Hello,

We sell and service finishing machines for joineries, boatbuilders and composite shops. Their people sand large panels by hand all day, and their shoulders and wrists suffer. We want a mobile sanding cobot: an arm on a cabinet cart that one person wheels to the job. The worker leads the tool through a pass by hand, and the arm repeats it with the same pressure. We expect to build 30 a year.

The work is flat, sloping or upright, 0.7 to 1.8 m above the floor, and up to 0.85 m out from either long side of the cart. The cart must stand on its own wheels, with nothing to bolt down or fold out. The tool takes our 150 mm pads with a 5/16-24 stud, and the pad should settle flat on gently curved work. It presses with 10 to 60 N. With the sander fitted, the arm must carry another 6 kg at the pad. It should swing at 60° a second.

The cart must pass a doorway 900 mm wide and 2 m high. Without the arm it may be 1.25 m long, and the whole machine may weigh 300 kg. It travels by van, so a forklift or a crane must be able to lift it.

Everything runs from one 230 V, 16 A socket, including dust extraction to class M. The air is full of fine wood and resin dust, which must stay out of the drives and the electrics.

People work beside it, so the safety functions must reach PL d. The arm must not drop when the power fails, and anyone trapped must be freed even with the mains off.

The maker is a general machine builder with machining, fabrication and assembly. Its regular suppliers cover castings, forgings, extrusions, sheet metal, plastics, rubber, printing, coating, electronics and standard drive parts.

Regards

The designer's answer:

**Ten newtons at nearly two metres**

Two demands pull against each other. The arm must carry 6 kg at the pad, yet it must notice a push of 10 N. I start with the reach. The shoulder stands 1.34 m above the floor, the links are 700 and 755 mm long, and a straight wrist puts the pad 480 mm further out.

The farthest upright work is 1.155 m from the cart's middle plane. With the wrist level at 1.8 m, the tip joint sits 0.675 m out and 0.46 m above the shoulder, so 0.82 m away. Over a table at 0.7 m, with the wrist hanging, it is 1.17 m away. Both lie inside the links' 1.455 m. Flat work at 1.8 m would need 1.49 m with the wrist hanging straight, so there the wrist leans and the tilt joint levels the pad.

Fully stretched, the pad is 1.935 m from the shoulder. I budget 6 kg for wrist and sander, 6 kg for the forearm and 22 kg for the upper arm with its drives. The shoulder then holds 9.81 × (6 × 1.935 + 6 × 1.7 + 6 × 1.05 + 22 × 0.35) = 351 N m. The links will come out heavier than that, so I carry 410 N m as an estimate still to be tested. The elbow holds 9.81 × (6 × 1.235 + 6 × 1.0 + 6 × 0.35) = 152 N m.

Ten newtons at full stretch is only 19 N m at the shoulder. A worm gear could not be led by hand at all. Strain-wave reducers are compact, but their friction would call for a torque sensor in each joint. I choose ball screws that pull steel ropes round a pulley on the joint. They run backwards easily, and the motor's current gives a rough reading of the contact force.

At shoulder and elbow the pulley's rope radius is 70 mm, the screw's lead is 5 mm and the belt stage is 2:1. The ratio is 2 × 2π × 70 / 5 = 176. With 85 % of the motor's torque arriving, a 1 kW servo of 3.18 N m gives the shoulder 475 N m, which I rate at 460. A 400 W servo of 1.27 N m gives the elbow 190, rated at 185. At 60° a second the shoulder motor turns at 1,760 rpm, and at 90° a second the elbow motor turns at 2,640. Both are 3,000 rpm motors.

The shoulder's peak of 480 N m pulls 480 / 0.07 = 6.9 kN. Each of these joints has two 5 mm ropes side by side, and one rope breaks at 27 kN, so either holds the arm alone. The belts are doubled too. Screw, nut and crosshead stay single, and a break there would drop the arm, so their fatigue life must be worked out before release.

The base carries no weight about its upright axis, so two pairs of 3 mm ropes on a 45 mm radius will do. The ratio is 85 and the rating 90 N m, or 60 N pushed sideways at 1.5 m. Here the screw only turns, and the nut travels along it. A sliding screw would sweep at least twice the 236 mm stroke, and the housing would grow. A crossed roller ring carries the column. The arm's moment loads it with about 2 × 410 / 0.124 = 6.6 kN, against 50.9 kN static.

**A wrist that follows the work**

Three more driven axes would put motors at the worst place: every kilogram at the tilt axis costs the shoulder 9.81 × 1.815 = 18 N m. Three 1 kg drives would bring my 410 to 463 and use up the rating. So roll, tilt and swivel are passive and measured, and the work lays the pad flat. A tip joint before them is set by hand over ±90° and clamped by four M6 screws.

A free wrist would flop between passes. The head's weight asks 2.34 × 9.81 × 0.0593 = 1.36 N m of the tilt axis. Two phenolic shoes, pressed with 300 N each on a 28 mm ring, hold 2 × 0.3 × 300 × 0.014 = 2.5 N m. The roll shoes press with 210 N on the 25 mm spindle and hold 1.6. The price is that the pad needs 2.5 / 0.075 = 33 N at its rim to turn, and up to 52 N when the head's weight works against it.

**Keeping the cart on its wheels**

The castors swivel 263 mm from the middle plane with 38 mm of trail, so the cart tips about a line 225 mm out at worst. With the arm square to the side at full stretch, my 410 N m are 41.8 kg m, and the centre of gravity of the 257 kg machine with its load moves 41.8 / 263 = 0.159 m. Holding it to 0.135 m there would take 47 kg more ballast. Instead a safe motion monitor keeps tip joint and pad within 1.3 m of the middle plane. That gives about 0.135 m and a factor of 1.7, and still leaves 0.995 m beyond the cart's side. Three steel plates, 21 kg together, lie opposite the electrics.

**Making thirty a year**

Nothing here repays hard tooling. The cabinet is a welded frame of 40 mm square tube with laser-cut skins, powder-coated as one. The arm's frames and bearing blocks are milled from 6061, and hubs, drums and pulleys are turned, with rope grooves hard-anodised against wear. Joint shafts, crossheads and rope plates are 42CrMo4. A 40 × 50 × 4 tube, wedged between the upper arm's hubs, takes the shoulder ropes' pull as about 6,900 / 590 = 12 MPa of plain compression at its screw holes, before the elbow ropes' share and any bending.

The large covers are vacuum-formed ABS, 3 mm thick. Injection moulds for so few would be idle nearly all year. Forming asks for draft and generous edges, so the base shroud has 3° and the forearm 5°. Motors, screws, bearings, most encoders, sander head, extractor and cabinet controls are bought.

Dust is met in layers. Doors close on foam against a frame, cabinet air passes filter mats, and a pile seal runs round the column. The extractor has its own bay, shut off from the electrics.

Motor and signal leads plug in behind the base under differently coded connectors. The arm's leads rise through the 40 mm bores of the base drum and the shoulder shaft. The 32 mm dust hose is too thick to share those bores, so it runs outside over a post, with slack behind the column for its turn.

The cart is welded and coated first. Base, upper arm, forearm and wrist are built on the bench. The arm then slides onto the shoulder shaft, and its ropes are laid in from the side and tensioned, so a worn one comes out without pulling a shaft. Each joint's bearing spacer is faced to its own housing, so a spare hub must come with its spacer.

**What the brief gets**

The model still lacks three things that this list calls for before release: the force sensor between grip and pad, the counterweight behind the tilt axis, and filters on the upper arm's air outlets.

- Volume: met; every process suits 30 a year.
- Work height and side reach: met at the far edge, by the geometry above; for upright work close by, the cart must be drawn back, which the buyer has still to be asked about.
- Standing free: met at rest by calculation, with a tilt test to come. A power cut isn't covered: the shoulder's brake can pass on 704 N m, while 263 × 9.81 × 0.225 = 580 lift the far wheels, so that stop must be reckoned and, if need be, softened.
- 6 kg at the pad: for the driven joints to be tested, once the arm is weighed. With the counterweight that the pad needs below, the estimate is 410 + 24 = 434 of 460 N m at the shoulder and, with the forearm as budgeted, 152 + 14 = 166 of 185 at the elbow, both before the force sensor and what balances it. Met at tilt and roll with the head locked. Drag alone would miss it: 6 × 9.81 × 0.12 = 7 N m against 2.5 at the tilt, so a hung load would swing the head to its stop, and one hung more than 1.58 / (6 × 9.81) = 0.027 m off the straight head's axis would turn the roll. So whenever the head carries a load, it is set straight and locked by two M6 set screws, one from the near cheek into the knuckle and one from an ear on the roll spindle into the roll hub. The swivel and the pad stay free to turn about that same axis, so a load hung off it still swings until it hangs below the axis or the swivel meets its stop. With the head's own weight, the tilt's screw takes (7.06 + 1.36) / 0.026 = 324 N, about 18 MPa in shear. A nylon patch keeps both screws where they are set, and they are backed off again for sanding.
- 60° a second: met on all three driven axes, the base motor turning at 10 × 85 = 850 rpm.
- Pressing force: 60 N is met: pushed level at 0.7 m, it adds 60 × 0.64 = 38 N m to at most 320 of 460 at the shoulder, and 45 to 93 of 185 at the elbow. Sideways it is met only up to 1.5 m from the base axis. Holding 10 N is missed on motor current alone, because 15 % drive loss under a heavy static load hides more than that near full stretch: 0.15 × (410 − 114) / 1.935 = 23 N, even without the 6 kg. Before release, a force sensor between the worker's grip and the pad must record the pressure of the led pass, govern it in the repeat and be shown to hold 10 N at full stretch. Its seat between tool ring and sander, its lead and its mass have still to be worked out.
- Leading by hand: to be tested; near full stretch the drive loss alone asks about 23 N of the hand, which the motors must be made to offset.
- Pad settling flat: met from about 52 N about the tilt axis, missed for lighter passes. Across that axis the pad depends on the roll, which 60 N turns only once the head is tilted by 21° or more, since 1.58 / (60 × 0.075) = sin 21°. With the tube square to the work the pad may therefore stay askew, so the tip is set to lean the tube. The operator lays the pad first and then eases off, or backs off the drag screws. The roll drag has little to spare, 1.58 N m against 1.26, and its shoes need resetting as they wear. Before release, a counterweight of about 2.34 × 0.0593 / 0.1 = 1.4 kg, 0.1 m behind the tilt axis, must balance the head, so that both drags can be set low enough for 10 N; how little drag keeps the head still against the hose is to be tested, and the weight's swing past the wrist tube and its leads to be checked. It adds 1.4 × 9.81 × 1.715 = 24 N m at the shoulder and 1.4 × 9.81 × 1.015 = 14 at the elbow, and the monitor's 1.3 m limit must be reckoned again with it and the force sensor.
- Pad and stud: met, with a 150 mm pad and a 5/16-24 thread in the spindle.
- Doorway: met, 727 mm over castors swung outward and about 1.75 m high with the arm folded along the cart.
- Length: met, 1,085 mm over the handrails.
- Mass: met on paper. The budget is 225 kg, but the pieces add up nearer 257, so it must be weighed.
- Pushing by one person: to be tested.
- Lifting: met, by two fork pockets and four M10 eye bolts. Each holds 230 kg straight up and 170 in a sling at 45°, so even two carry 340 against 257.
- Supply: not shown. The estimated draw is 3,450 W against 3,680 VA, and the servo drives' rectifiers take more current than their watts suggest. With so thin a margin, the current with every drive working is to be tested; above 16 A, the drives need power-factor correction or a lower power limit.
- Class M: the extractor is rated so; capture at the pad is to be tested.
- Dust in drives and electrics: to be tested. The upper arm's nine outlet slots are open to dust whenever its fan stands, so they need filter mats first.
- PL d: the monitor is bought to it; the whole chain is to be assessed.
- Power failure: met. The brakes hold 4 × 176 = 704 N m at the shoulder and 1.5 × 176 = 264 at the elbow.
- Freeing a person: a key switch and a battery release one brake at a time without mains; to be tested. A freed shoulder sinks, with 296 / 1.935 = 153 N at the pad even unloaded, so the arm must be held or propped before the key is turned, and lifted off anyone beneath it.

design.py (build123d, millimetres) builds the pieces and their assembly, and ends with product, the parts list, where each made piece names the folder of its shop programs. Part 1 of 6:

FILE: design.py
"""Mobile sanding cobot on a cabinet cart: three screw-and-rope axes, a tip joint set by hand and a passive, measured wrist."""

import math
from functools import cache

from build123d import *


def polar(radius, angle):
    return radius * math.cos(math.radians(angle)), radius * math.sin(math.radians(angle))


def circle_of(diameter, count, start=0, centre=(0, 0)):
    return [(centre[0] + x, centre[1] + y) for x, y in (polar(diameter / 2, start + k * 360 / count) for k in range(count))]


def grid(xs, ys):
    return [(x, y) for x in xs for y in ys]


def oblong(x0, x1, y0, y1, r=0):
    return [(x0 + r, y0 + r, r), (x1 - r, y0 + r, r), (x1 - r, y1 - r, r), (x0 + r, y1 - r, r)]


def fan_holes(fan):
    return grid((-fan[1] / 2, fan[1] / 2), (-fan[1] / 2, fan[1] / 2))


# An outline is a row of circles (x, y, r) with a taut band round them, anticlockwise; r < 0 is a hollow.
# A turned profile is a row of corners (diameter, z), or (diameter, z, radius) where the corner is rounded.

# ---- Standards
PITCH = {2: 0.4, 3: 0.5, 4: 0.7, 5: 0.8, 6: 1, 8: 1.25, 10: 1.5, 12: 1.75}
CLEAR = {2: 2.4, 3: 3.4, 4: 4.5, 5: 5.5, 6: 6.6, 8: 9, 10: 11}
CAP_HEAD = {2: 3.8, 3: 5.5, 4: 7, 5: 8.5, 6: 10, 8: 13, 10: 16}
CLINCH_HOLE = 5.4  # self-clinching nut M4
COUNTERBORE = {3: 6.5, 4: 8.2, 5: 9.5, 6: 11, 8: 15}
BUTTON_HEAD = {3: (5.7, 1.65), 4: (7.6, 2.2), 5: (9.5, 2.75), 6: (10.5, 3.3), 8: (14, 4.4)}
LEAD_IN, SLIP, EASY, PRESS = 0.5, 0.03, 0.08, 0.02  # chamfer of seats and spigots; play of a slip fit and of an easy one; interference of a bearing's seat, doubled over 75 mm
TIGHT = 0.02  # holes for pressed pins are reamed this much under
# Every screw and nut of the arm but the two locking screws is fitted with medium threadlocker, and every pressed ring and pin with retaining compound.

# ---- Axes, pose and ranges
AXIS_X, DECK_Z, SHOULDER_H = 155, 750, 590
UPPER_ARM, FOREARM, WRIST_TUBE, PAD_DROP = 700, 755, 360, 120
WRIST_OUT = 105  # from the column's middle plane to the wrist tube
BASE_ANGLE, ARM_ANGLE, ELBOW_ANGLE, TIP_ANGLE, ROLL_ANGLE, TILT_ANGLE = 6, 18, -114, 75, -6, -36
LIMITS = {"base": (-150, 150), "shoulder": (-20, 130), "elbow": (-150, 0), "tip": (-90, 90), "roll": (-150, 150), "tilt": (-60, 60), "swivel": (-45, 45)}
POSE = {"base": BASE_ANGLE, "shoulder": ARM_ANGLE, "elbow": ELBOW_ANGLE, "tip": TIP_ANGLE, "roll": ROLL_ANGLE, "tilt": TILT_ANGLE, "swivel": 0}
RANGES = {name: [end - POSE[name] for end in ends] for name, ends in LIMITS.items()}

# ---- Cart
CART_L, CART_W, CART_R, FLOOR_Z, FLOOR_T, DECK_T, SKIN, SHEET = 1000, 610, 25, 155, 8, 2, 1.5, 2
FLOOR_TOP, FRAME_TOP = FLOOR_Z + FLOOR_T, DECK_Z - DECK_T
TUBE, TUBE_WALL, POST_X, CROSS_X = 40, 2.5, 435, (375, -135, -375)
POST_Y = CART_W / 2 - SKIN - TUBE / 2
SEAT_T, HARNESS_D, BEAM_SLEEVE = 15, 40, (18, 3)
FORK_X, FORK_W, FORK_H = (170, -210), 120, 60
CASTORS, CASTOR_TRAIL = grid((-POST_X, POST_X), (-263, 263)), (-62, 150, -62, 40)
CASTOR_D, CASTOR_W, CASTOR_OFFSET, CASTOR_HOLES = 125, 37, 38, grid((-40, 40), (-30, 30))
BALLAST, BALLAST_AT, BALLAST_HOLES, BALLAST_PLATES = (380, 200, 12), (100, -80), [(-155, 0), (155, 0)], 3
DOOR_GAP, HINGE_D, HINGE_OUT = 3, 10, 7
DOOR_OUT, REBATE, REBATE_LAP, SIDE_STIFFENERS = 2, 12, 6, (-60, 180)  # each door shuts on a foam seal against a frame behind its opening
SIDE_DOOR, SIDE_LOCK, SIDE_HINGES = (-157, 277, FLOOR_Z, 674), (237, 454), (240, 590)
END_DOOR, END_LOCK, END_HINGES = (-271, 249, FLOOR_Z, 744), (-229, 464), (260, 640)
LOCK_D, LOCK_DEPTH, LOCK_CAM = 19, 14, 50
LOUVRE, LOUVRES = (58, 11, 4), grid(range(-122, 101, 74), range(552, 661, 18))
STIFFENER_X, STIFFENER_Z = (-232, 212), (283, 575)
VENT, VENTS = (76, 6), grid([0], range(-96, 97, 12))
GRILLE_AT, GRILLE, GRILLE_LAP = (343, 558), (90, 214), 5
CABINET_FAN, ARM_FAN, FAN_T = (120, 105), (80, 71.5), 25  # size and pitch of the holes
FAN_AT, FAN_HOLES = (351, GRILLE_AT[1]), fan_holes(CABINET_FAN)
FILTER_BOX, INLET_MAT, MAT_T, FILTER_STUDS = (122, 234), (98, 208), 12, grid((-36, 36), (-110, 110))  # all of the grille's air passes a mat on its way to the fan
OUTLET_AT, OUTLET_MAT = (-11, 606), (310, 150)  # the mat behind the end door's louvres
SERVICE_AT, SERVICE, SERVICE_T, SERVICE_HOLES = (-315, 336), (270, 242), 4, grid((-90, 90), (-110, 110))
MAINS_AT, MAINS_CUTOUT, MAINS_HOLES = (-5, -10), (92, 60), [(-54, 0), (54, 0)]
NAME_PLATE_AT, NAME_PLATE = (-261, 553), (140, 120)
RAIL_D, RAIL_WALL, RAIL_H, RAIL_Y, RAIL_X, RAIL_END = 25, 2, 35, 288, 530, 210
RAIL_SLOPE = 45  # both ends of a handrail run down to the deck
EYES, EYE_POST_H = grid((-405, 405), (-RAIL_Y, RAIL_Y)), 66
EYE_POST = [(0, 0), (32, 0), (32, EYE_POST_H), (0, EYE_POST_H)]
CONSOLE, STAND = (366, 72), (70, 32)  # length, height of the front wall
CONSOLE_DEPTH, CONSOLE_SLOPE, CONSOLE_LEAN, CONSOLE_FOOT = 40, 75, 30, 30
CONSOLE_X, STAND_AT, RADAR_X, RADAR_UP, RADAR_PITCH = (462, -496), (85, 288), -142, 36, 44
CONSOLE_LID, LID_HOLES = (-140, 140, 4, 130), grid((-125, 0, 125), (14, 120))
PANEL_BUMPER, PANEL_BUMPERS = (30, 14, 6), (-98, 0, 98)
PANEL, PANEL_X, PANEL_HOLES, STOP_AT = (250, 155, 22), 52, grid((-50, 50), [115]), (-103, 34)
HOSE_D, HOSE_GLAND, SANDER_GLAND, LEAD_GLANDS = 32, (-262, 222), (-205, 240), [(-275, -165), (-305, -135), (-325, -55), (-335, -10), (-335, 160)]
HOSE_BOW = {"cart": (-190, 250, 960), "column": (-150, -215, -195)}  # the slack that the column takes up as it turns
SPOUT_D, SPOUT_BORE = 24, 19  # where the hose's cuffs go on
LEAD_PLUG_L = 90
DECK_GROMMET, TUBE_GROMMET = 12, 8  # holes for cable grommets
MOTOR_LEAD, OUTER_LEAD, BUS_LEAD, SAFETY_LEAD, BEND = 9, 7, 6, 5, 3.1  # cable diameters; bend radius in diameters
BACKPLATE, BACKPLATE_HOLES = (910, 290, 690), grid((-POST_X, POST_X), (320, 660))  # length, lower and upper edge
UNITS = {"Servo drive": ((50, 160, 130), [(-60, 580), (10, 580), (80, 580)]), "Computer": ((150, 120, 60), [(230, 590)]), "Braking resistor": ((40, 160, 22), [(360, 580)]),
         "Sander drive": ((50, 120, 70), [(-150, 560)]), "Drive supply": ((90, 125, 125), [(355, 385)]), "Mains filter": ((55, 90, 45), [(-220, 390)])}  # width, height, depth and places on the backplate
EAR = 8  # from a unit's case to its screws
DIN_RAILS, BACKPLATE_TAB = {"Mounting rail": ((60, 390), 460), "Lower mounting rail": ((60, 255), 300)}, (-95, 215, 235)  # place and length; the tab under the lower one
MODULES = {"Extractor relay": (27, 85, 70, -190), "Breaker": (36, 85, 70, -150), "Contactor": (45, 80, 90, -100), "Logic supply": (40, 120, 110, -45), "Safety controller": (90, 100, 115, 35), "Terminal row": (70, 55, 45, 117), "Fuse row": (54, 70, 60, 181)}  # width, height, depth, place on the rail
LOWER_MODULES = {"Sander contactor": (45, 80, 90, -104), "Motion monitor": (72, 100, 115, -36), "Brake release unit": (54, 100, 115, 36), "Buffer battery": (54, 100, 110, 99)}
EXTRACTOR_AT, EXTRACTOR = (-350, -40), (270, 300)  # diameter and height
BAY_T, BAY_FRONT, BAY_W, BAY_TOP, BAY_SOCKET, HOSE_HOLE = 1, -200, 300, 535, (-465, 495), HOSE_D + 3  # the extractor's own bay, shut off from the electrics
HATCH, HATCH_OPENING, HATCH_HOLES = (350, FLOOR_Z, 540), (290, 520), grid((-165, 165), (215, 480))  # its hatch in the rear wall: width, lower and upper edge
EXHAUST_D, EXHAUST_Z, HATCH_VENTS = 64, 410, grid((-90, 0, 90), [*range(200, 285, 12), *range(474, 511, 12)])  # its spout blows out through the hatch, and room air comes in by the slots
RELEASE_AT = (-130, 600)  # the key switch in the rear wall that frees one brake at a time

# ---- Base drive, from the base axis on the deck
BASE_T, BASE_BOLTS, BASE_DOWELS = 15, [(x, s * y) for x, y in ((175, 55), (20, 185), (-130, 180), (-250, 180)) for s in (-1, 1)], [(180, 0), (-190, 180)]
PILLARS, PILLAR_H, BRIDGE_T = grid((-85, 85), (-128, 128)), 90, 16
BRIDGE_Z = BASE_T + PILLAR_H
PILLAR = [(11, -3), (20 - SLIP, -3), (20 - SLIP, 0), (35, 0), (35, PILLAR_H), (20 - SLIP, PILLAR_H), (20 - SLIP, PILLAR_H + 3), (11, PILLAR_H + 3)]
SLEW_BORE, SLEW_OD, SLEW_W, SLEW_Z = 80, 165, 22, 117  # crossed roller ring
SLEW_INNER, SLEW_OUTER, DRUM_HOLES, DRUM_DOWEL = circle_of(97, 10), circle_of(148, 10, 18), circle_of(60, 6), polar(30, 90)
TABLE_Z, TABLE_TOP = 141, 157
DRUM_R, BASE_ROPE_D, BASE_SCREW_Z, LEAD, SPOOL_X = 45, 3, 60, 5, -318
PULL_ROPE_Z, RETURN_ROPE_Z, BALL_D, BALL_ANGLE = (22, 98), (32, 88), 7, 70  # each rope wraps the drum by 10 to 310 degrees and has a swaged ball at both ends
BALL_SEATS, BALL_POCKET = grid([BALL_ANGLE], PULL_ROPE_Z) + grid([-BALL_ANGLE], RETURN_ROPE_Z), (BALL_D + 0.2, 3.4)
BALL_KEEPER, BALL_KEEPER_LEAD = (47.9, 49.5), 11  # from the axis to both faces of its nose; degrees from the ball to its screw
DRUM = [(HARNESS_D, 16.5, 4), (93, 16.5), (93, 36.5), (56, 36.5), (56, 83.5), (93, 83.5), (93, 103.5), (SLEW_BORE - SLIP, 103.5), (SLEW_BORE - SLIP, 136), (HARNESS_D, 136)]
SPOOL_SEAT = 40 - PRESS  # bearings 6203
SPOOL = [(SPOOL_SEAT, 18), (50, 18), (50, 28.5), (93, 28.5), (93, 35.5), (42, 35.5), (42, 84.5), (93, 84.5), (93, 91.5), (50, 91.5), (50, 102), (SPOOL_SEAT, 102), (SPOOL_SEAT, 90), (35, 90), (35, 30), (SPOOL_SEAT, 30)]
SPOOL_AXLE, BRIDGE_TAIL = [(0, 3), (17, 3), (17, 109.8), (14, 109.8), (14, 116.2), (17, 116.2), (17, 133), (0, 133)], 20
BASE_BLOCK_X, BASE_BLOCK_T, BASE_BLOCK_FEET, BASE_BLOCK_DOWEL, END_BLOCK_X, END_BLOCK_T = -334, 24, (-35, -72), -49, 53, 14
BEARING_CAP, CAP_T, CAP_HOLES = 44, 4, grid((-16, 16), (-16, 16))
THRUST_BEARING, THRUST_PROUD = (12, 32, 15.9), 0.2  # bearing 3201 stands proud of its seat, so that the cap clamps it
THRUST_SEAT = THRUST_BEARING[2] - THRUST_PROUD
END_BLOCK_FOOT, END_BLOCK_FEET, END_BLOCK_DOWELS, BASE_MOTOR_ANGLE = (45, 10), (-38, 38), (-28, 28), 13
TRACK_X, TRACK_Y, TRACK_L, TRACK_H = SPOOL_X / 2, -88, 290, 16  # miniature profile rail 15
TRACK_HOLES, RUNNER_HOLES = grid(range(-120, 121, 40), [0]), grid((-10, 10), (-12.5, 12.5))
CARRIAGE_T, BALL_BEHIND, BASE_STOP_R = 28, 26.75, 135
CARRIAGE_SLOT, CARRIAGE_POCKET = 3.4, 6.4  # the made-up ropes are laid in from the side; depth of the pocket for a return rope's ball
STOP_D, BUFFER = 16, (28, 18)  # every driven joint ends with a hardened pin on a polyurethane sleeve
BASE_BUFFERS = [polar(BASE_STOP_R, end + math.copysign(9.4, end)) for end in LIMITS["base"]]
SOCKET_AT, SOCKETS, DUCT_END = (-366, 86), [(x, up) for up in (36, 70) for x in (-18, 18)] + [(0, 102)], (-150, 100)
BASE_LEAD_WAY, BASE_LEAD_Z = [(-125, 68), (-115, 172), (70, 172), (125, 130), (125, -130), (70, -172)], 60  # the pillars keep the base motor's lead off the ropes
CONNECTORS, CONNECTOR_L = {"Base connector": (20, 0), "Elbow connector": (20, 80), "Shoulder connector": (20, 200), "Signal connector": (12, 0), "Safety connector": (16, 0)}, 45  # thread, and angle of the key: no plug fits another socket
SHIM, SHIM_SUNK, SPANNER_ROOM, DOWEL_SLOT = (17, 22, 5), 2, 14, 3
BUS_DIVE, SCALE_PILOT = (38, 105), (168, 180)  # the reader's leads go down through the bridge inside the stop pin's track; the lip that centres the encoder ring
ROOF, ROOF_R, ROOF_HOLES = (-300, -100, -125, 70), 152, [(-190, -24), (-190, 24), (-280, 0)]  # a sheet on the bridge, over screw, rail and ropes

# ---- Column frame
FLANGE_Z, UPRIGHT_T, UPRIGHT_R, UPRIGHT_FEET = 40, 20, 125, (-121, -104, 104, 121)  # FLANGE_Z: face of the upright and of the forearm's frame
UPRIGHT_H = SHOULDER_H - TABLE_TOP
RIB_X, RIB_T, RIB_FEET, RIB_SCREWS = 94, 12, (70, 86), (40, 170, 300, 470)
COWL_SCREWS = [polar(115, a) for a in (55, 125, 235, 305)]
HOSE_POST = [(0, -14), (8, -14), (8, -3), (6, -3), (6, 0), (16, 0), (16, 98), (0, 98)]
POST_COLLAR = [(16.2, 31), (48, 31), (48, 34), (24, 38), (16.2, 38)]
HOLDER_H, LEAD_BESIDE = 33, (10, 19)
COLUMN_CLIP, CLIP_POST = (-21.5, -78), 45  # holds the harness behind the upright
HARNESS_Z = FLANGE_Z - UPRIGHT_T - CLIP_POST - 1 - MOTOR_LEAD / 2

# ---- Shoulder and elbow, along the joint's axis
SHAFT_D, SHAFT_BORE, SHAFT_END, SHAFT_HOLES, SHAFT_DOWEL = 60, 40, 214, circle_of(88, 6), polar(44, 90)
SHAFT_CLOCK = {"shoulder": sum(LIMITS["shoulder"]) / 2, "elbow": 180 - sum(LIMITS["elbow"]) / 2}  # keeps each rope's button inside its wrap
ROPE_R, ROPE_D, SHOULDER_PLANE, ELBOW_PLANE = 70, 5, 135.5, 190.5
TWIN, ROPE_SLOT = (-7, 7), 5.5  # each joint hangs on two ropes side by side, and either holds it alone
ROPE_BUTTON, NOTCH_R = (13, 21), 63  # swaged on each rope; it lies in a notch of the joint's pulley
END_BALL, END_SHANK, KEYHOLE = 12, (6.5, 10), 6.8  # a ball with a shank is swaged on both ends; the shank is wider than a rope's slot, and keeps it in its seat
KEEPER_SEAT, KEEPER_R, KEEPER_T, KEEPER_HOLES = 69, 80, 8, (-15.5, 15.5)
HUB_Z, HUB_END, HUB_D, HUB_HOLES, JOINT_BEARING = 54, 105, 110, circle_of(128, 6), (SHAFT_D, 95, 18)
HUB_R, HUB_LUG, LUG_TOP = 81, (55, 74, 36), 122  # the spine is wedged against a lug of each hub: from x, to x, half its width
FELT = (97, 107, 2.4)  # bore, diameter and free thickness of the dust seal between each hub and its shaft's flange
FRAME_Z, FRAME_PAD, ARM_RIM, FRAME_FLOOR = 72, 84, 92, 4
PULLEY_Z, PULLEY_L, KEY, KEY_SEAT = 123, 80, (18, 11, 63), 7  # DIN 6885 key
RIM_W, IDLER_Z = 2 * (SHOULDER_PLANE - PULLEY_Z), ELBOW_PLANE - PULLEY_Z
SHAFT = [(SHAFT_BORE, 34, 4), (SHAFT_D - EASY, 34), (SHAFT_D - EASY, FLANGE_Z), (108, FLANGE_Z), (108, 52), (68, 52), (68, HUB_Z), (SHAFT_D, HUB_Z), (SHAFT_D, HUB_END),
         (SHAFT_D - EASY, HUB_END + 2), (SHAFT_D - EASY, 200), (57, 200), (57, 204), (SHAFT_D, 204), (SHAFT_D, SHAFT_END), (SHAFT_BORE, SHAFT_END, 4)]  # relieved beyond its bearings
HUB_SEAT, IDLER_SEAT = JOINT_BEARING[1] - 2 * PRESS, 100 - 2 * PRESS  # bearings 7012 and 61816
HUB = [(HUB_SEAT, HUB_Z), (HUB_D - EASY, HUB_Z), (HUB_D - EASY, ARM_RIM), (2 * HUB_R, ARM_RIM), (2 * HUB_R, LUG_TOP), (2 * HUB_LUG[0] - 2, LUG_TOP), (2 * HUB_LUG[0] - 2, HUB_END), (HUB_SEAT, HUB_END), (HUB_SEAT, 87), (87, 87), (87, 72), (HUB_SEAT, 72)]
PULLEY = [(SHAFT_D, 0), (144, 0), (144, RIM_W), (86, RIM_W), (86, IDLER_Z - 5), (80, IDLER_Z - 5), (80, IDLER_Z + 5), (76.5, IDLER_Z + 5), (76.5, IDLER_Z + 7.65), (80, IDLER_Z + 7.65), (80, PULLEY_L), (SHAFT_D, PULLEY_L)]
IDLER = [(95, -7), (126, -7), (126, -RIM_W / 2), (144, -RIM_W / 2), (144, RIM_W / 2), (126, RIM_W / 2), (126, 7), (IDLER_SEAT, 7), (IDLER_SEAT, -5), (95, -5)]
JOINT_SPACER, SPOOL_SPACER, SLEEVE_SPACER = (SHAFT_D, 67, HUB_END - HUB_Z - 2 * JOINT_BEARING[2], 86.6), (17, 22, 60, 34.6), (35, 43, 4)  # bore, diameter, length, collar
PAIR_MATCH = 0.01  # joint and sleeve spacers are faced this close to the measured land of their housing, which gives the matched bearings their preload
ELBOW_RING, ELBOW_RING_HOLES = [(216, 43), (232, 43), (238, 48), (238, FRAME_Z), (216, FRAME_Z)], circle_of(226, 4, 45)
GUARD_D, GUARD_HOLES = 230, [polar(64, a) for a in (-25, 90, 215)]
SCALE_R, BASE_SCALE_R, READER_HOLES = 51, 100, [(17, -14), (17, 14)]  # magnetic rings and their reader
READER_H, READER_GRIP = 16, 10
STOP_R, STOP_LEAD, SHOULDER_STOP, ELBOW_STOP = 84, 15.1, 215, 20
SHOULDER_BUFFERS = [polar(STOP_R, SHOULDER_STOP + end + way * STOP_LEAD) for end, way in zip(LIMITS["shoulder"], (-1, 1))]
ELBOW_BUFFERS = [polar(STOP_R, ELBOW_STOP - end + way * STOP_LEAD) for end, way in zip(LIMITS["elbow"], (1, -1))]
STOP_PINS = [polar(STOP_R, SHOULDER_STOP), circle_of(2 * STOP_R, 1, ELBOW_STOP, (UPPER_ARM, 0))[0]]
SPINE, SPINE_Y, SPINE_HOLES, NUT_BAR = (40, 50, 4), -13, (98, 135, 175, 290, 410, 525, 565, 602), 15
WEDGE_T, WEDGE_ANGLE, WEDGE_DRAW = 11, 5, 3  # thickness at the spine's foot; slope; room left under it to draw it down
WEDGE_SCREWS = grid([WEDGE_T / 2], (-10, 10))
SPINE_X, SPINE_CLIPS, CLIP_Z = (HUB_LUG[1] + WEDGE_T, UPPER_ARM - HUB_LUG[1] - WEDGE_T), (155, 350, 545), 122
ARM_POSTS = [(144, 101), (250, -118), (520, -113), (580, 30)]  # the last one reaches the cover's face, the others its step; all lie outside the elbow's ring
ARM_FAN_AT, ARM_VENT = (410, -88), (60, 6)
ARM_VENTS = grid([ARM_FAN_AT[0]], range(-113, -62, 10)) + grid((215, 290, 515), (50, 60, 70))  # in through the fan's filter, out beyond each motor

# ---- Screw-and-rope actuator: z along the screw toward the belt, x toward the motor
ACTUATORS = {"shoulder": (387, 1, SHOULDER_PLANE, 32.5, 80), "elbow": (313, -1, ELBOW_PLANE, 0, 60)}  # place along the arm, side, rope plane, angle to the motor, motor flange
MOTORS = {60: (50, 70, 14, 30, 5, 95), 80: (70, 90, 19, 35, 6, 125)}  # servo flange: pilot, bolt circle, shaft, its length, screw, length of the stator
BRAKE_L, MOTOR_ENCODER_L, MOTOR_FLANGE_T, MOTOR_PLATE_T = 38, 24, 10, 6
PLUG_THREAD, PLUG_L, PLUG_KNEE, PLUG_LEG, PLUG_TURN = 17, 30, 16, 24, -113  # motor plugs, straight and angled
BELT_PITCH, BELT_Z = 5, 14.5  # HTD 5M
BELTS = {"base": (20, 30, 87.1, 15), "shoulder": (22, 44, 90.8, 9), "elbow": (20, 40, 88.6, 9)}  # teeth of both pulleys, span and width, for belts 300, 350 and 330 long
BELT_LANES = {"base": [0], "shoulder": [0, 10], "elbow": [0, 10]}  # two belts where weight hangs on them; either bears the brake's torque
MOTOR_AT = {"base": polar(BELTS["base"][2], BASE_MOTOR_ANGLE), **{name: polar(BELTS[name][2], actuator[3]) for name, actuator in ACTUATORS.items()}}
SCREW_D, ARM_SCREWS, STUB_D = 16, {"shoulder": (25, 310), "elbow": (16, 286)}, 12  # diameter and length of the track; both ends are M12 x 1
BALL_NUTS = {16: (28, 48, 38, 5, -40, 10), 25: (40, 62, 51, 6, -26, 40)}  # DIN 69051: body, flange, bolt circle, screw, both ends from the flange's seat
NUT_Z, NUT_FLANGE_T, NUT_HOLES = 34, 10, {d: [polar(nut[2] / 2, a) for a in (0, 45, 135, 180, 225, 315)] for d, nut in BALL_NUTS.items()}
BLOCK_R, BLOCK_T, NUT_BEARING, BLOCK_FEET, BLOCK_DOWELS = 36, 36, (35, 62, 14), grid((-26, 26), (-9, -27)), grid((-12, 12), [-18])
NUT_SEAT = NUT_BEARING[1] - PRESS  # bearings 7007
PLATE_HOLES = {"base": [(33, -13), (33, 22)], "shoulder": [(30, 30), (30, -28), (-30, -28)], "elbow": [(31, 20), (30, -31), (-27, -27)]}  # a key reaches them past the belt
SLEEVE_TOP, SLEEVE_STEM = 14, [(35, -46), (35, -37), (32.6, -37), (32.6, -34), (35, -34), (35, -4), (43, -4)]
SLEEVES = {"shoulder": [(27, -46), *SLEEVE_STEM, (43, 1), (62, 1), (62, SLEEVE_TOP), (40, SLEEVE_TOP), (40, 7), (27, 7)],
           "elbow": [(20, -46), *SLEEVE_STEM, (43, -2), (48, -2), (48, SLEEVE_TOP), (28, SLEEVE_TOP), (28, -8), (20, -8)]}
CROSSHEAD_MID, GUIDE_GAP, GUIDE_T, GUIDE_END, GUIDE_POSTS, ROLLER_D = -146, 55, 6, -37, [(22, -56), (22, -208)], 16
HEAD_T, HEAD_BACK, HEAD_SEAT, HEAD_NOSE = 18, 6, -24.5, -35.5  # the crosshead, from its rollers: the screw's shoulder, the face that the rocker stands on, its end
HEAD_POCKET, HEAD_SLOT, HEAD_COVER_HOLES = (31, 7), 7, grid((-20.5, 20.5), [-11])  # the pocket's width, and its floor beyond the ropes' plane
HEAD_RELIEF = (3, 2)  # length and depth of the step in its end that clears the idler
ROCKER, PIVOT_R, PIVOT_SUNK, ROCKER_GAP, ROCKER_PLAY = (28, 8), 3, 1, 1.5, 0.1  # it rocks 6 degrees each way on its ridge, which evens out 1.4 mm between the ropes
ROCKER_Z, PIVOT_Z = HEAD_SEAT + ROCKER_GAP, HEAD_SEAT + PIVOT_R - PIVOT_SUNK
HEAD_BALL_Z = ROCKER_Z + END_SHANK[1]
TAIL_PLATE, TAIL_T, ROPE_PLATE_L, ROPE_PLATE_R, BOLT_SLOT = (40, 24), 20, 42, 16, 2.5
TAKE_UP, TENSION_SCREWS = 14, [(-13, 0), (13, 0)]  # the gap between tail plate and rope plate is set from 19 to 9

# ---- Forearm and wrist
FOREARM_T, FOREARM_POCKETS = 15, [((100, -48, 112), (209, -42, 113)), ((219, -41, 113), (335, -43, 109)), ((345, -43, 108), (546, -52, 86)), ((556, -52, 85), (667, -57, 72))]  # both ends of each: x, from y, to y
FOREARM_BACK = FLANGE_Z - FOREARM_T
FOREARM_POSTS = {"Long cover post": (112, FOREARM_T, [(90, 86)]), "Short cover post": (70, FRAME_FLOOR, [(366, -16), (366, 80)]), "Middle cover post": (92, FRAME_FLOOR, [(572, -6), (572, 44)])}
BOARD_AT, BOARD, BOARD_HOLES, PCB = (277, -8), (100, 60), grid((-45, 45), (-25, 25)), 1.6
FOREARM_SPINE, FOREARM_SPINE_X, FOREARM_SPINE_Y = (40, 40, 2), (52, 690), 50
FOREARM_SPINE_HOLES = grid((64, 90, 214, 551, 673), (FOREARM_SPINE_Y - 10, FOREARM_SPINE_Y + 10))
FOREARM_CLIPS = [(214, 10), (673, -22)]
OPEN_HOLES = [FOREARM_SPINE_HOLES[5], FOREARM_SPINE_HOLES[8]]  # these and the clips' holes are tapped right through
LEGEND_AT, LEGEND = (484, 17), (120, 88)
BUTTONS, BUTTON_D, BUTTON_L, LEAD_EXIT = [(-30, 0), (30, 0)], 22, 32, (608, -10)
COVER_BUTTONS, ARM_STOP_AT = [(545, 22), (598, 22)], (528, -24)  # enabling and start on the cover's back; x and z of the stop button under it
TIP_SCALE, TIP_READER_ANGLE = (90, 8), 201  # bore and width of the ring that reads the tip joint's setting
TIP_R, NECK_R, NECK_TOP, CAP_R, CAP_END, CAP_WALL = 75, 40, 84, 47, 88, 2.5
TIP_FLANGE = [(30, FOREARM_BACK + 0.5), (70 - 2 * SLIP, FOREARM_BACK + 0.5), (70 - 2 * SLIP, FLANGE_Z), (2 * TIP_R, FLANGE_Z), (2 * TIP_R, 46), (2 * NECK_R, 47, 12), (2 * NECK_R, NECK_TOP), (30, NECK_TOP)]
CLAMP_T, CLAMP_BORE, CLAMP_SPIGOT, TIP_DOWEL = 12, 24, (TIP_FLANGE[0][0] - SLIP, 5), polar(28, 90)  # the clamp carries the encoder ring, so a spigot and a dowel locate it on the flange
TIP_CLAMP = [(CLAMP_BORE, 0), (TIP_SCALE[0] - 2 * SLIP, 0), (TIP_SCALE[0] - 2 * SLIP, TIP_SCALE[1]), (98, TIP_SCALE[1]), (98, CLAMP_T),
             (CLAMP_SPIGOT[0], CLAMP_T), (CLAMP_SPIGOT[0], CLAMP_T + CLAMP_SPIGOT[1]), (CLAMP_BORE, CLAMP_T + CLAMP_SPIGOT[1])]
TIP_CLAMP_HOLES, CORE_HOLES = [polar(21, a) for a in (65, 115, 245, 295)], grid((-24, 24), (-9, 9))
TIP_STOP_R, ROLL_STOP_R, TILT_STOP_R, SWIVEL_STOP_R, PIN_D, GROOVE = 60, 25, 23, 50, 6, (7, 4)  # stop pins; width and depth of their grooves
TIP_CORE = [(0, -34), (56, -34), (56, 84), (88.6, 84), (88.6, CAP_END), (92, CAP_END), (92, 100), (46, 100), (46, 66), (26, 66), (26, 56), (10, 56), (10, -4), (0, -4)]
SPANNER_HOLES, SPANNER_Z, SPANNER_PIN = circle_of(TIP_CORE[5][0], 12, 15), 94, (4.5, 4)  # round the core's bright band; diameter and depth
ROLL_SEAT, TILT_SEAT, SWIVEL_SEAT = 37 - PRESS, 28 - PRESS, 78 - 2 * PRESS  # bearings 6805, 6902 and 61812
ROLL_HUB, ROLL_HOLES = [(ROLL_SEAT, 76), (46 - EASY, 76), (46 - EASY, 100), (88, 100), (88, 120), (ROLL_SEAT, 120), (ROLL_SEAT, 113), (33, 113), (33, 83), (ROLL_SEAT, 83)], circle_of(75, 6)
SPINDLE = [(0, 73.5), (6, 73.5), (6, 71), (25, 71), (25, 74.7), (23.9, 74.7), (23.9, 76), (25, 76), (25, 120), (28, 120), (28, 121), (64, 121), (64, 136), (58, 136), (58, 150), (50.1, 150), (50.1, 132), (0, 132)]
WRIST_D, WRIST_WALL, WRIST_START, LEAD_HOLE = 50, 1, 132, 290
POD_X, POD_ANGLE, POD_OUT, POD_R = 152, 145, 50, 23
KNUCKLE_R, KNUCKLE_W, KNUCKLE_NOSE, KNUCKLE_SOCKET, CHEEK_Z, CHEEK_T = 34, 72, 42, 24, 37, 10
AXLE_SEAT = 14.97  # the tilt axle is pressed into the knuckle and the drag ring
TILT_LOCK, ROLL_LOCK, LOCK_SCREW = polar(26, 140), polar(36, -24), (6, 10)  # set screws that hold the head straight under a load, drawn backed off
DRAG_RING, DRAG_Z, CHEEK_CAP_T, ROLL_DRAG_Z = (AXLE_SEAT, 28, 12), 55, 17, 107.5  # two opposed shoes rub on a ring on the tilt axle, and two on the roll spindle
SHOE_L, DRAG_SCREW = {"Tilt shoe": 4, "Roll shoe": 14}, {"Tilt shoe": (12, 8, 12), "Roll shoe": (10, 10, 15)}  # set screw: thread, length and tapped depth
DRAG_BORE = {"Tilt shoe": 10.2, "Roll shoe": 8.5}  # the thread's core guides shoe and springs
DISC_SPRING = {"Tilt shoe": (5.2, 10, 0.5), "Roll shoe": (4.2, 8, 0.4)}  # DIN 2093 A 10 and A 8, 0.75 and 0.6 high when free
DISC_STACK = {"Tilt shoe": (8, 0.58), "Roll shoe": (10, 0.45)}  # discs, and the height of each as set: a stack presses with 300 N on tilt and 210 N on roll
DISC_BITE = 0.3  # a stack is drawn this far into its shoe
TILT_AXLE = [(0, -41), (6, -41), (6, -43.5), (15, -43.5), (15, DRAG_Z + DRAG_RING[2] / 2), (0, DRAG_Z + DRAG_RING[2] / 2)]
ENCODER_D, ENCODER_HOLES = 40, [(-16, 0), (16, 0)]
ENCODER_BOX, ENCODER_BOX_H, ENCODER_BOX_HOLES = [(0, 0, 31), (46, -18, 10), (46, 18, 10)], 36, [(-26, 0), (48, 0)]
BOX_LEADS = (26, 29.6)  # where a lead leaves each side of the box
TILT_LOOP = {"wrist tube": [(0, 45, LEAD_HOLE), (0, 75, LEAD_HOLE - 20)], "yoke": [(0, 90, 0)]}  # the lead from the tube to the box stays slack over the whole tilt
SANDER_H, SANDER_NECK, RING_Z, RING_TOP, PAD_D, ORBIT, PORT_ANGLE = 83, 60, 40, 62, 150, 5, 140  # heights above the pad's face
TOOL_RING = [(SWIVEL_SEAT, RING_Z), (110, RING_Z), (110, RING_TOP), (SWIVEL_SEAT, RING_TOP), (SWIVEL_SEAT, 52), (73, 52), (73, 50), (SWIVEL_SEAT, 50)]
CHEEK_FEET = (-20, 20)
RING_HOLES = grid(CHEEK_FEET, (-CHEEK_Z - CHEEK_T / 2, CHEEK_Z + CHEEK_T / 2))
SWIVEL_READER_HOLES = [(47, -8), (47, 8)]
SWIVEL_PIN_D, SWIVEL_LUG, SWIVEL_RING_D = 4, (53, 7), 72  # the stop ring's lug: reach and width
STOP_RING_Z, SWIVEL_SCALE_Z, CIRCLIP_Z, NECK_FLAT = RING_TOP + SHEET, 68, 76, 28.5  # what is stacked on the sander's neck above its bearings
KNOB_Z, BUSH_D, POD_CHANNEL = 51, 9, 8
SWIVEL_PINS = [polar(SWIVEL_STOP_R, 180 + end + math.copysign(math.degrees(math.asin((SWIVEL_PIN_D + SWIVEL_LUG[1]) / 2 / SWIVEL_STOP_R)), end)) for end in LIMITS["swivel"]]

# ---- Covers
WALL, SEAM, SKIRT = 3, 0.4, 12  # SKIRT: what is trimmed off after forming
GASKET_T, GASKET_W, GASKET_GAP, KEY_HOLE = 3, 5, 2, 50  # foam under the arm's covers, and what it is squeezed to; the opening for the tip clamp's key
SHROUD_R, SHROUD_REAR, SHROUD_SEAM, SHROUD_H, SHROUD_DRAFT, SHROUD_EDGE, SHROUD_CORNER = 212, -378, -310, 262, 3, 42, 62
SHROUD_PLAN = [(0, 0, SHROUD_R), *((SHROUD_REAR + SHROUD_CORNER, s * (SHROUD_R - SHROUD_CORNER), SHROUD_CORNER) for s in (1, -1))]
COLLAR_R, COLLAR_Z, CREASE_R = 188, 160, 8
COLLAR_LAND = (2 * (COLLAR_R + SHEET), COLLAR_Z - 6.5)  # diameter and height of the rebate for the collar's lip
LIP_H, LIP_ANGLE, BRUSH_Z = 10, 178, (156, 162)  # a brush round the column runs on that lip and keeps grit out of the base
SHROUD_CREASE = [(207, 95)] * 7 + [(214, 96), (238, 102), (278, 150), (272, 250), (254, 264), (248, 266)]  # radius and height at every 15 degrees from the front
SIDE_PANEL = [(-282, 152, 4), (-250, 58, 6), (-76, 36, 4), (-76, 88, 4), (-110, 215, -120), (-220, 150, 4)]
BRACKET_W, BRACKET_T, BRACKET_HOLE, SHROUD_SCREW_H, COLUMN_SCREW_H, COLUMN_LEAN = 16, 4, 22, 16, 46, 1
COLUMN_R, HEAD_R, HEAD_DEPTH, HEAD_EDGE, COLUMN_FOOT, COLUMN_FLAT, COLUMN_PAST = 185, 160, 160, 80, 150, 63, 4
COWL_R, COWL_FOOT, COWL_HOLE, COWL_DRAFT, POST_HOLE = 155, 30, 200, 9, 18
SCOOP_FOLD, SCOOP_NORMALS = (146, -94, 300), [(0.4, -1.1, 1), (-0.25, -2.7, 1)]  # where the scoop's slope and its steeper facet meet the column's round
ARM_FACE, ARM_STEP, ARM_BODY_Z = 232, 221, 150
ARM_FOOT = [(-88, -45, 58), (135, -226, -120), (290, -52, 110), (UPPER_ARM, 0, 131), (535, 255, -150), (330, 350, -250), (75, -32, 175), (-72, 162, -60), (-92, 52, 50)]
ARM_STEP_TOP = [(-78, -40, 57), (145, -220, -120), (295, -45, 105), (689, 0, 122), (490, 244, -150), (320, 332, -250), (125, -52, 175), (-30, 152, -60), (-82, 40, 49)]
ARM_BODY = [(-78, -40, 55), (702, 0, 106), (-82, 40, 47)]
RIDGE_X, RIDGE_Y = (110, 690), 115
RIDGE = [(60, ARM_RIM - 12, 10), (RIDGE_Y - 9.7, ARM_RIM - 12, 10), (RIDGE_Y - 63.5, 156, 60), (78, 217, 10), (60, 217, 10)]  # section of the cover's top between its drums
RIDGE_FOOT, RECESS_X, RECESS_Z = oblong(*RIDGE_X, 20, RIDGE_Y, 20), (378, 488), 174
ARM_FRAME = [*ARM_FOOT[:4], (594, RIDGE_Y + 90, -90), (240, RIDGE_Y + 90, -90), *ARM_FOOT[6:]]
FOREARM_CROWN = (200, -1873, 2000)
FOREARM_EDGE = [(-15, 28, 100), (250, -952, -900), (FOREARM, 0, TIP_R), FOREARM_CROWN]
FOREARM_SIDE = [(-200, -20, 20), (900, -20, 20), (900, 8, 20), (622, -16, 100), (528, 24, 60), (455, 122, -60), (352, 262, -200), (90, -185, 300), (-200, 95, 20)]
FOREARM_DRAFT, FOREARM_ROUND = 5, 20
HOSE_BRACKETS, HOSE_BRACKET, HOSE_BACK = (146, 352), (26, 22, 62), 42  # places along the forearm; size; from its screws to the hose


# ---- Modelling helpers
LOW = (Align.CENTER, Align.CENTER, Align.MIN)
CUT = Mode.SUBTRACT
UP, DOWN, RIGHT, LEFT, BACK, FRONT = (0, 0, 1), (0, 0, -1), (1, 0, 0), (-1, 0, 0), (0, 1, 0), (0, -1, 0)
CENTRE = [(0, 0)]


def on(z, points=CENTRE, origin=(0, 0)):
    return [(origin[0] + x, origin[1] + y, z) for x, y in points]


def band(circles, inset=0, z=0):
    """The face inside an outline."""
    rounds = [(Vector(x, y, z), r - inset) for x, y, r in circles]
    runs, edges = [], []
    for (a, ra), (b, rb) in zip(rounds, rounds[1:] + rounds[:1]):
        way = (b - a).normalized().rotate(Axis.Z, math.degrees(math.asin((ra - rb) / (b - a).length)))
        out = Vector(way.Y, -way.X)
        runs.append((a + out * ra, b + out * rb, way))
    for (start, end, way), (onward, _, _) in zip(runs, runs[1:] + runs[:1]):
        edges.append(Edge.make_line(start, end))
        if (onward - end).length > 1e-6:
            edges.append(Edge.make_tangent_arc(end, way, onward))
    return Face(Wire(edges))


def centred(length, width, r=0, at=(0, 0)):
    return oblong(at[0] - length / 2, at[0] + length / 2, at[1] - width / 2, at[1] + width / 2, r)


def slab(outline, z0, z1, mode=Mode.ADD, inset=0):
    extrude(band(outline, inset, z0), z1 - z0, dir=UP, mode=mode)


def rod(d, z0, z1, points=CENTRE, mode=Mode.ADD):
    with Locations(*on(z0, points)):
        Cylinder(d / 2, z1 - z0, align=LOW, mode=mode)


def hexagon(flats, z0, z1, mode=Mode.ADD):
    slab([(x, y, 0) for x, y in circle_of(flats / math.cos(math.pi / 6), 6)], z0, z1, mode)


def holes(points, d, depth, face=UP):
    """Holes from points on a face that looks the way given."""
    with Locations(*(Plane(p, z_dir=-Vector(face)).location for p in points)):
        Cylinder(d / 2, depth, align=LOW, mode=CUT)


def blind(points, d, depth, drill, drilled, face):
    holes(points, d, depth, face)
    holes(points, drill, drilled, face)
    with Locations(*(Plane(p, z_dir=-Vector(face)).offset(drilled).location for p in points)):
        Cone(drill / 2, 0, 0.3 * drill, align=LOW, mode=CUT)


def tapped(points, size, depth, face=UP):
    """Blind threads, drilled three pitches deeper."""
    blind(points, size, depth, round(size - PITCH[size], 1), depth + 3 * PITCH[size], face)


def reamed(points, d, depth, face=UP):
    blind(points, d, depth, math.ceil(10 * d - 2) / 10, depth + 1, face)


def counterbored(points, size, through, face=UP, sunk=None):
    holes(points, CLEAR[size], through, face)
    holes(points, COUNTERBORE[size], sunk or size + 0.5, face)


def seats(points, d, depth, face=UP):
    """Bores with a lead-in."""
    holes(points, d, depth, face)
    with Locations(*(Plane(p, z_dir=-Vector(face)).location for p in points)):
        Cone(d / 2 + LEAD_IN, d / 2, LEAD_IN, align=LOW, mode=CUT)


def buffer_angles(radius, start, end):
    """Where the plugs stand that a stop pin meets at both ends of its way."""
    lead = 2 * math.degrees(math.asin((GROOVE[0] + PIN_D) / 4 / radius))
    return start - lead, end + lead


def stop_groove(radius, start, end, z, centre=(0, 0), buffered=False):
    """The arc that a stop pin runs in, from z upward."""
    play = math.degrees((GROOVE[0] - PIN_D) / 2 / radius)
    with BuildSketch(Plane.XY.offset(z), mode=Mode.PRIVATE) as groove:
        SlotArc(Edge.make_circle(radius, Plane((*centre, 0)), *(buffer_angles(radius, start, end) if buffered else (start + play, end - play))), GROOVE[0])
    extrude(groove.sketch, GROOVE[1], dir=UP, mode=CUT)


def drag_bores(name, radius, z):
    """From both sides to the axis, each for a shoe, its springs and a set screw."""
    size, _, depth = DRAG_SCREW[name]
    for face in (FRONT, BACK):
        holes([(0, face[1] * radius, z)], size, depth, face)
        holes([(0, face[1] * radius, z)], DRAG_BORE[name], radius, face)


def half_section(profile):
    """A turned profile as a face (x is the radius), with a lead-in on each square outer corner that has room for one."""
    corners = [Vector(p[0] / 2, p[1]) for p in profile]
    outline = []
    for k, here in enumerate(corners):
        before, after = corners[k - 1] - here, corners[(k + 1) % len(corners)] - here
        a, b = before.normalized(), after.normalized()
        outer = b.cross(a).Z > 0
        if len(profile[k]) == 3:
            centre = here + (a + b) * (profile[k][2] / abs(a.cross(b).Z))
            outline.append((centre.X, centre.Y, profile[k][2] * (1 if outer else -1)))
        elif outer and here.X and abs(a.dot(b)) < 0.1 and min(before.length, after.length) >= 2:
            outline += [(p.X, p.Y, 0) for p in (here + a * LEAD_IN, here + b * LEAD_IN)]
        else:
            outline.append((here.X, here.Y, 0))
    return band(outline)


def turned(profile):
    with BuildPart() as blank:
        revolve(Plane.XZ * half_section(profile), Axis.Z)
    return blank.part


def rope_groove(pitch_r, rope, z):
    r = rope / 2 + 0.2
    revolve(Plane.XZ * band([(pitch_r + 0.2, z, r), (pitch_r + 10, z, r)]), Axis.Z, mode=CUT)


def k_factor(radius, t):
    return 0.38 if radius <= t else 0.43 if radius <= 3 * t else 0.5


def allowance(angle, radius, t):
    return math.radians(abs(angle)) * (radius + k_factor(radius, t) * t)


def folded(flat, t, bends):
    """Sheet metal from its flat. A bend (from, to, angle, radius) starts at that line, and its flange lies to the right of it."""
    zones = []
    for start, end, angle, radius in bends:
        line = Vector(start) - Vector(end)
        zones.append((Plane(end, line, UP).location, line.length, allowance(angle, radius, t), angle, t + radius if angle > 0 else -radius))
    panels = list(flat.cut(*(place * band(oblong(0, length, 0, width)) for place, length, width, _, _ in zones)).faces())
    with BuildPart() as sheet:
        for place, length, width, angle, height in zones:
            flange = min(panels, key=lambda f: f.distance_to((place * Pos(length / 2, width + 0.1)).position))
            panels.remove(flange)
            axis = Axis((0, 0, height), (math.copysign(1, angle), 0, 0)).located(place)
            add(Solid.revolve(place * Rot(90, 0, 0) * band(oblong(0, length, 0, t)), abs(angle), axis))
            add(Solid.extrude(flange, (0, 0, t)).moved(place * Pos(0, -width) * place.inverse()).rotate(axis, abs(angle)))
        extrude(panels, t, dir=UP)
    return sheet.part


def box_tube(width, height, wall, length):
    slab(centred(width, height, 1.5 * wall), -length / 2, length / 2)
    slab(centred(width, height, 1.5 * wall), -length / 2, length / 2, CUT, wall)


def mound(foot, top, z0, z1, edge, wall):
    """A drafted body from one outline up to another, its top edge rounded; with wall, the room inside it."""
    top = [[b + (a - b) * wall / (z1 - z0) for a, b in zip(low, high)] for low, high in zip(foot, top)]
    with BuildPart() as body:
        loft([band(foot, wall, z0), band(top, wall, z1 - wall)], ruled=True)
        fillet(body.faces().sort_by(Axis.Z)[-1].edges(), edge - wall)
    return body.part


def shell_of(skin, x=(-999, 999), y=(-999, 999), z=(-999, 999)):
    """The wall of a skin, trimmed to a box."""
    add(skin())
    slab(oblong(*x, *y), *z, Mode.INTERSECT)
    add(skin(WALL), mode=CUT)

# ---- Skins: each gives the outer body, or with wall the room inside, which is also the forming tool
@cache
def shroud_skin(wall=0):
    rows = SHROUD_CREASE + SHROUD_CREASE[-2:0:-1]
    step = 360 / len(rows)
    collar = [Vector(*polar(COLLAR_R, k * step), COLLAR_Z) for k in range(len(rows))]
    crease = [Vector(*polar(r, k * step), z) for k, (r, z) in enumerate(rows)]
    rims = [[Vector(p.X / 3, p.Y / 3, COLLAR_Z - wall) for p in collar]]
    for share in (-0.1, 0.6, 1.7) if wall else (-0.1, 1.7):  # the twisted slope from the collar out past the crease
        rim = [a + (b - a) * share for a, b in zip(collar, crease)]
        rims.append([p - (b - a).cross(rim[(k + 1) % len(rim)] - rim[k - 1]).normalized() * wall for k, (p, a, b) in enumerate(zip(rim, collar, crease))])
    rims.append([Vector(1.3 * p.X, 1.3 * p.Y, 2 * SHROUD_H) for p in rims[-1]])
    slope = Solid.make_loft([Wire([Edge.make_spline(rim, periodic=True, parameters=list(range(len(rim) + 1)))]) for rim in rims], ruled=True)
    with BuildPart() as skin:
        loft([band(SHROUD_PLAN, wall + z * math.tan(math.radians(SHROUD_DRAFT)), z) for z in (-SKIRT, SHROUD_H - wall)], ruled=True)
        fillet(skin.faces().sort_by(Axis.Z)[-1].edges(), SHROUD_EDGE - wall)
        body = skin.part
        add(slope, mode=CUT)
        fillet([e for e in skin.edges() if max(solid.shell().distance_to(e @ 0.5) for solid in (body, slope)) < 0.01], CREASE_R - wall)
    return skin.part


@cache
def column_back_skin(wall=0):
    def section(z, half, depth, r, lean):
        return band([(half - r - lean, depth - r, r), (r + lean - half, depth - r, r), (9 - half, -25, 10), (half - 9, -25, 10)], wall, z)

    head = section(SHOULDER_H, HEAD_R, HEAD_DEPTH, HEAD_EDGE, 5)
    with BuildPart() as skin:
        loft([section(COLUMN_FOOT - SKIRT, COLUMN_R, COLUMN_R - COLUMN_PAST, COLUMN_R - 3, 0), head], ruled=True)
        revolve(head.split(Plane.YZ), Axis((0, 0, SHOULDER_H), FRONT), 180)
    return skin.part


@cache
def column_front_skin(wall=0):
    with BuildPart() as scoop:  # room for the upper arm's tail and belly
        slab(oblong(-250, 250, -250, wall - COLUMN_FLAT), 0, 800)
        slope, facet = (Plane(SCOOP_FOLD, z_dir=normal).offset(-wall) for normal in SCOOP_NORMALS)
        split(bisect_by=slope)
        fillet(scoop.faces().sort_by(Axis.Y)[-1].edges().sort_by(Axis.Z)[0], 25 + wall)
        split(bisect_by=facet)
    with BuildPart() as skin:
        with Locations(Location((0, COLUMN_PAST, COLUMN_FOOT - SKIRT), (0, 0, 90))):
            Cone(COLUMN_R - wall, HEAD_R - 2 - wall, SHOULDER_H + COWL_FOOT + 2 * SKIRT - COLUMN_FOOT, align=LOW)
        add(scoop.part, mode=CUT)
        fillet([e for e in skin.faces().filter_by(GeomType.CONE).edges() if e.geom_type not in (GeomType.CIRCLE, GeomType.LINE)], 8 - wall)
    return skin.part


@cache
def cowl_skin(wall=0):
    foot, top = ((2 * (COWL_R - wall - z * math.tan(math.radians(COWL_DRAFT))), z) for z in (-SKIRT, COLUMN_FLAT - wall))
    return turned([(0, -SKIRT), foot, (*top, 8 - wall), (0, top[1])])


@cache
def arm_skin(wall=0):
    with BuildPart() as ridge:
        extrude(Plane.YZ * band(RIDGE, wall, RIDGE_X[0]), RIDGE_X[1] - RIDGE_X[0], dir=RIGHT)
        split(bisect_by=Plane.XY.offset(ARM_RIM))
        body = ridge.part
        recess = loft([band(oblong(*RECESS_X, 0, 200, 6), -wall - flare, z) for flare, z in ((0, RECESS_Z - wall), (5, ARM_FACE))], ruled=True, mode=CUT)
        fillet([e for e in ridge.edges() if (e @ 0.5).Y > RIDGE[3][0] - 10 and max(solid.shell().distance_to(e @ 0.5) for solid in (body, recess)) < 0.01], 2 * WALL - wall)
    with BuildPart() as skin:
        add(mound(ARM_FOOT, ARM_STEP_TOP, ARM_RIM, ARM_STEP, 9, wall))  # drums and belly
        add(mound(ARM_BODY, [(x, y, r - 3) for x, y, r in ARM_BODY], ARM_BODY_Z, ARM_FACE, 10, wall))
        add(ridge.part)
    return skin.part


@cache
def forearm_skin(wall=0):
    """Stands on z = 0 and rises toward -z."""
    with BuildPart() as skin:
        loft([band(FOREARM_EDGE, wall - z * math.tan(math.radians(FOREARM_DRAFT)), z) for z in (SKIRT, -150)], ruled=True)
        extrude(Rot(-90, 0, 0) * band(FOREARM_SIDE, wall), 200, both=True, mode=Mode.INTERSECT)
        fillet([e for e in skin.edges() if e.bounding_box().max.Z < -1 and e.bounding_box().size.X > 0.01], FOREARM_ROUND - wall)
    return skin.part


def shroud_fixings():
    """Where each bracket stands on the base plate: z points in from the wall, y up."""
    inset = WALL + BASE_T * math.tan(math.radians(SHROUD_DRAFT))
    spots = [(polar(SHROUD_R - inset - 0.2, a), a) for a in (32, 73, -32, -73)]
    spots += [((SHROUD_SEAM + 16, s * (SHROUD_R - inset)), s * 90) for s in (1, -1)] + [((SHROUD_REAR + inset, y), 180) for y in (138, -138)]
    return [facing((*p, BASE_T), a + 180) for p, a in spots]


def column_fixings():
    """The same on the turntable: two for the back cover, then two for the front."""
    places = []
    for skin, angle in ((column_back_skin, 20), (column_back_skin, 160), (column_front_skin, -14), (column_front_skin, -166)):
        way = Vector(polar(1, angle))
        point, normal = max(skin(WALL).find_intersection_points(Axis((0, 0, TABLE_TOP + COLUMN_SCREW_H), way)), key=lambda hit: hit[0].dot(way))
        inward = math.degrees(math.atan2(-normal.Y, -normal.X))
        places.append(facing((point.X, point.Y, TABLE_TOP), inward) * Pos(0, 0, 0.5 - COLUMN_SCREW_H * math.tan(math.radians(COLUMN_LEAN))))
    return places


def facing(point, angle):
    """An upright face: y points up, and z level at that angle from x."""
    return Location(point, (0, 0, angle + 90)) * Rot(90, 0, 0)


def cover_screw(fixing, height, lean):
    return fixing * Rot(lean, 0, 0) * Location((0, height, -WALL), (0, 180, 0))


def cover_screws():
    """The screws' places on the shroud and on the column's covers."""
    return [cover_screw(f, SHROUD_SCREW_H, SHROUD_DRAFT) * Pos(0, 0, 0.2 * (k < 4)) for k, f in enumerate(shroud_fixings())], [cover_screw(f, COLUMN_SCREW_H, COLUMN_LEAN) * Pos(0, 0, 0.56) for f in column_fixings()]


def cover_holes(places, d=CLEAR[4]):
    with Locations(*places):
        Cylinder(d / 2, 24, mode=CUT)


# ---- Covers
PLUG_HOLES = [((SHROUD_REAR, SOCKET_AT[1] + across, BASE_T + up), size + 5) for (across, up), (size, _) in zip(SOCKETS, CONNECTORS.values())]


def shroud(x, y):
    with BuildPart() as cover:
        shell_of(shroud_skin, x, y, (SEAM, 999))
        rod(2 * COLLAR_R, 100, SHROUD_H, mode=CUT)
        rod(*COLLAR_LAND, SHROUD_H, mode=CUT)
        cover_holes(cover_screws()[0])
        for point, d in PLUG_HOLES:
            holes([point], d, 12, LEFT)
    return cover.part


def make_near_shroud():
    return shroud((SHROUD_SEAM + SEAM, 999), (-999, -SEAM))


def make_far_shroud():
    return shroud((SHROUD_SEAM + SEAM, 999), (SEAM, 999))


def make_rear_shroud():
    return shroud((-999, SHROUD_SEAM - SEAM), (-999, 999))


def collar_lip_flat():
    return band(oblong(-3, allowance(LIP_ANGLE, COLLAR_R, SHEET) + 3, 0, LIP_H)), SHEET, [((0, 0), (0, LIP_H), LIP_ANGLE, COLLAR_R)]


def make_collar_lip():
    return folded(*collar_lip_flat())


def make_shroud_panel():
    with BuildPart() as panel:
        slab(SIDE_PANEL, 0, WALL)
    return panel.part


def make_column_back():
    with BuildPart() as cover:
        shell_of(column_back_skin, y=(SEAM, 999), z=(COLUMN_FOOT, 999))
        cover_holes(cover_screws()[1][:2])
    return cover.part


def make_column_front():
    with BuildPart() as cover:
        shell_of(column_front_skin, y=(-999, -SEAM), z=(COLUMN_FOOT, SHOULDER_H + COWL_FOOT - SEAM))
        holes([(0, -COLUMN_FLAT - 1, SHOULDER_H)], COWL_HOLE, 2 * WALL, FRONT)
        holes([(x, -COLUMN_FLAT, SHOULDER_H + y) for x, y in COWL_SCREWS[2:]], CLEAR[4], WALL, FRONT)
        cover_holes(cover_screws()[1][2:])
    return cover.part


def make_shoulder_cowl():
    with BuildPart() as cowl:
        shell_of(cowl_skin, y=(COWL_FOOT + SEAM, 999), z=(SEAM, 999))
        holes(on(COLUMN_FLAT), COWL_HOLE, WALL)
        holes(on(COLUMN_FLAT, COWL_SCREWS[:2]), CLEAR[4], WALL)
        holes([(0, COWL_R + 5, FLANGE_Z - UPRIGHT_T / 2)], POST_HOLE, 20, BACK)
    return cowl.part


def make_arm_cover():
    with BuildPart() as cover:
        shell_of(arm_skin, z=(ARM_RIM + GASKET_GAP, 999))
    return cover.part


def on_forearm_cover(start, way):
    """Where a line from inside comes through the forearm's cover."""
    point, normal = max(forearm_skin().find_intersection_points(Axis(start, way)), key=lambda hit: hit[0].dot(Vector(way)))
    return Plane(point, z_dir=normal).location


def key_hole():
    return on_forearm_cover((FOREARM, 0, 0), DOWN)


def arm_stop_seat():
    return on_forearm_cover((ARM_STOP_AT[0], 0, ARM_STOP_AT[1] - FOREARM_BACK), FRONT)


def make_forearm_cover():
    with BuildPart() as cover:
        shell_of(forearm_skin, z=(-999, -GASKET_GAP))
        holes(on(-50, [LEAD_EXIT]), 12.2, 50)
        cover_holes([key_hole()], KEY_HOLE)
        holes(on(-50, COVER_BUTTONS), BUTTON_D + 0.5, 50)
        cover_holes([arm_stop_seat()], BUTTON_D + 0.5)
    return cover.part


def make_tip_cap():
    with BuildPart() as cap:
        for r, mode in ((CAP_R, Mode.ADD), (CAP_R - CAP_WALL, CUT)):
            revolve(Plane.XZ * band([(0, -r - 4, 0), (8, -12, r - 8), (r, CAP_END, 0), (0, CAP_END, 0)]), Axis.Z, mode=mode)
        holes([(0, -CAP_R, 0)], 2 * NECK_R + 0.4, CAP_R - 15, FRONT)
    return cap.part


def cover_post(length):
    return [(0, 0), (15, 0), (15, length), (0, length)]


def make_cover_post(length):  # bonded into its cover
    with BuildPart() as post:
        add(turned(cover_post(length)))
        tapped(on(0), 4, 12, DOWN)
    return post.part


def angle_flat(width, foot, leg, angle, t):
    """An angle whose heel lies on y = 0: the foot runs toward -y. Gives its outline, its bend, and what to add to a height on the leg."""
    setback = 2 * t * math.tan(math.radians(angle / 2))
    shift = allowance(angle, t, t) - 2 * setback
    return oblong(-width / 2, width / 2, -foot, leg + shift, 2), [((width / 2, -setback), (-width / 2, -setback), angle, t)], shift


def bracket_flat(height, lean):
    outline, bends, shift = angle_flat(BRACKET_W, BRACKET_HOLE + 8, height + 8, 90 + lean, BRACKET_T)
    with BuildSketch() as flat:
        add(band(outline))
        with Locations((0, -BRACKET_HOLE)):
            Circle(CLEAR[5] / 2, mode=CUT)
        with Locations((0, height + shift)):
            Circle(2, mode=CUT)  # M4
    return flat.face(), BRACKET_T, bends


def make_shroud_bracket():
    return folded(*bracket_flat(SHROUD_SCREW_H, SHROUD_DRAFT))


def make_column_bracket():
    return folded(*bracket_flat(COLUMN_SCREW_H, COLUMN_LEAN))
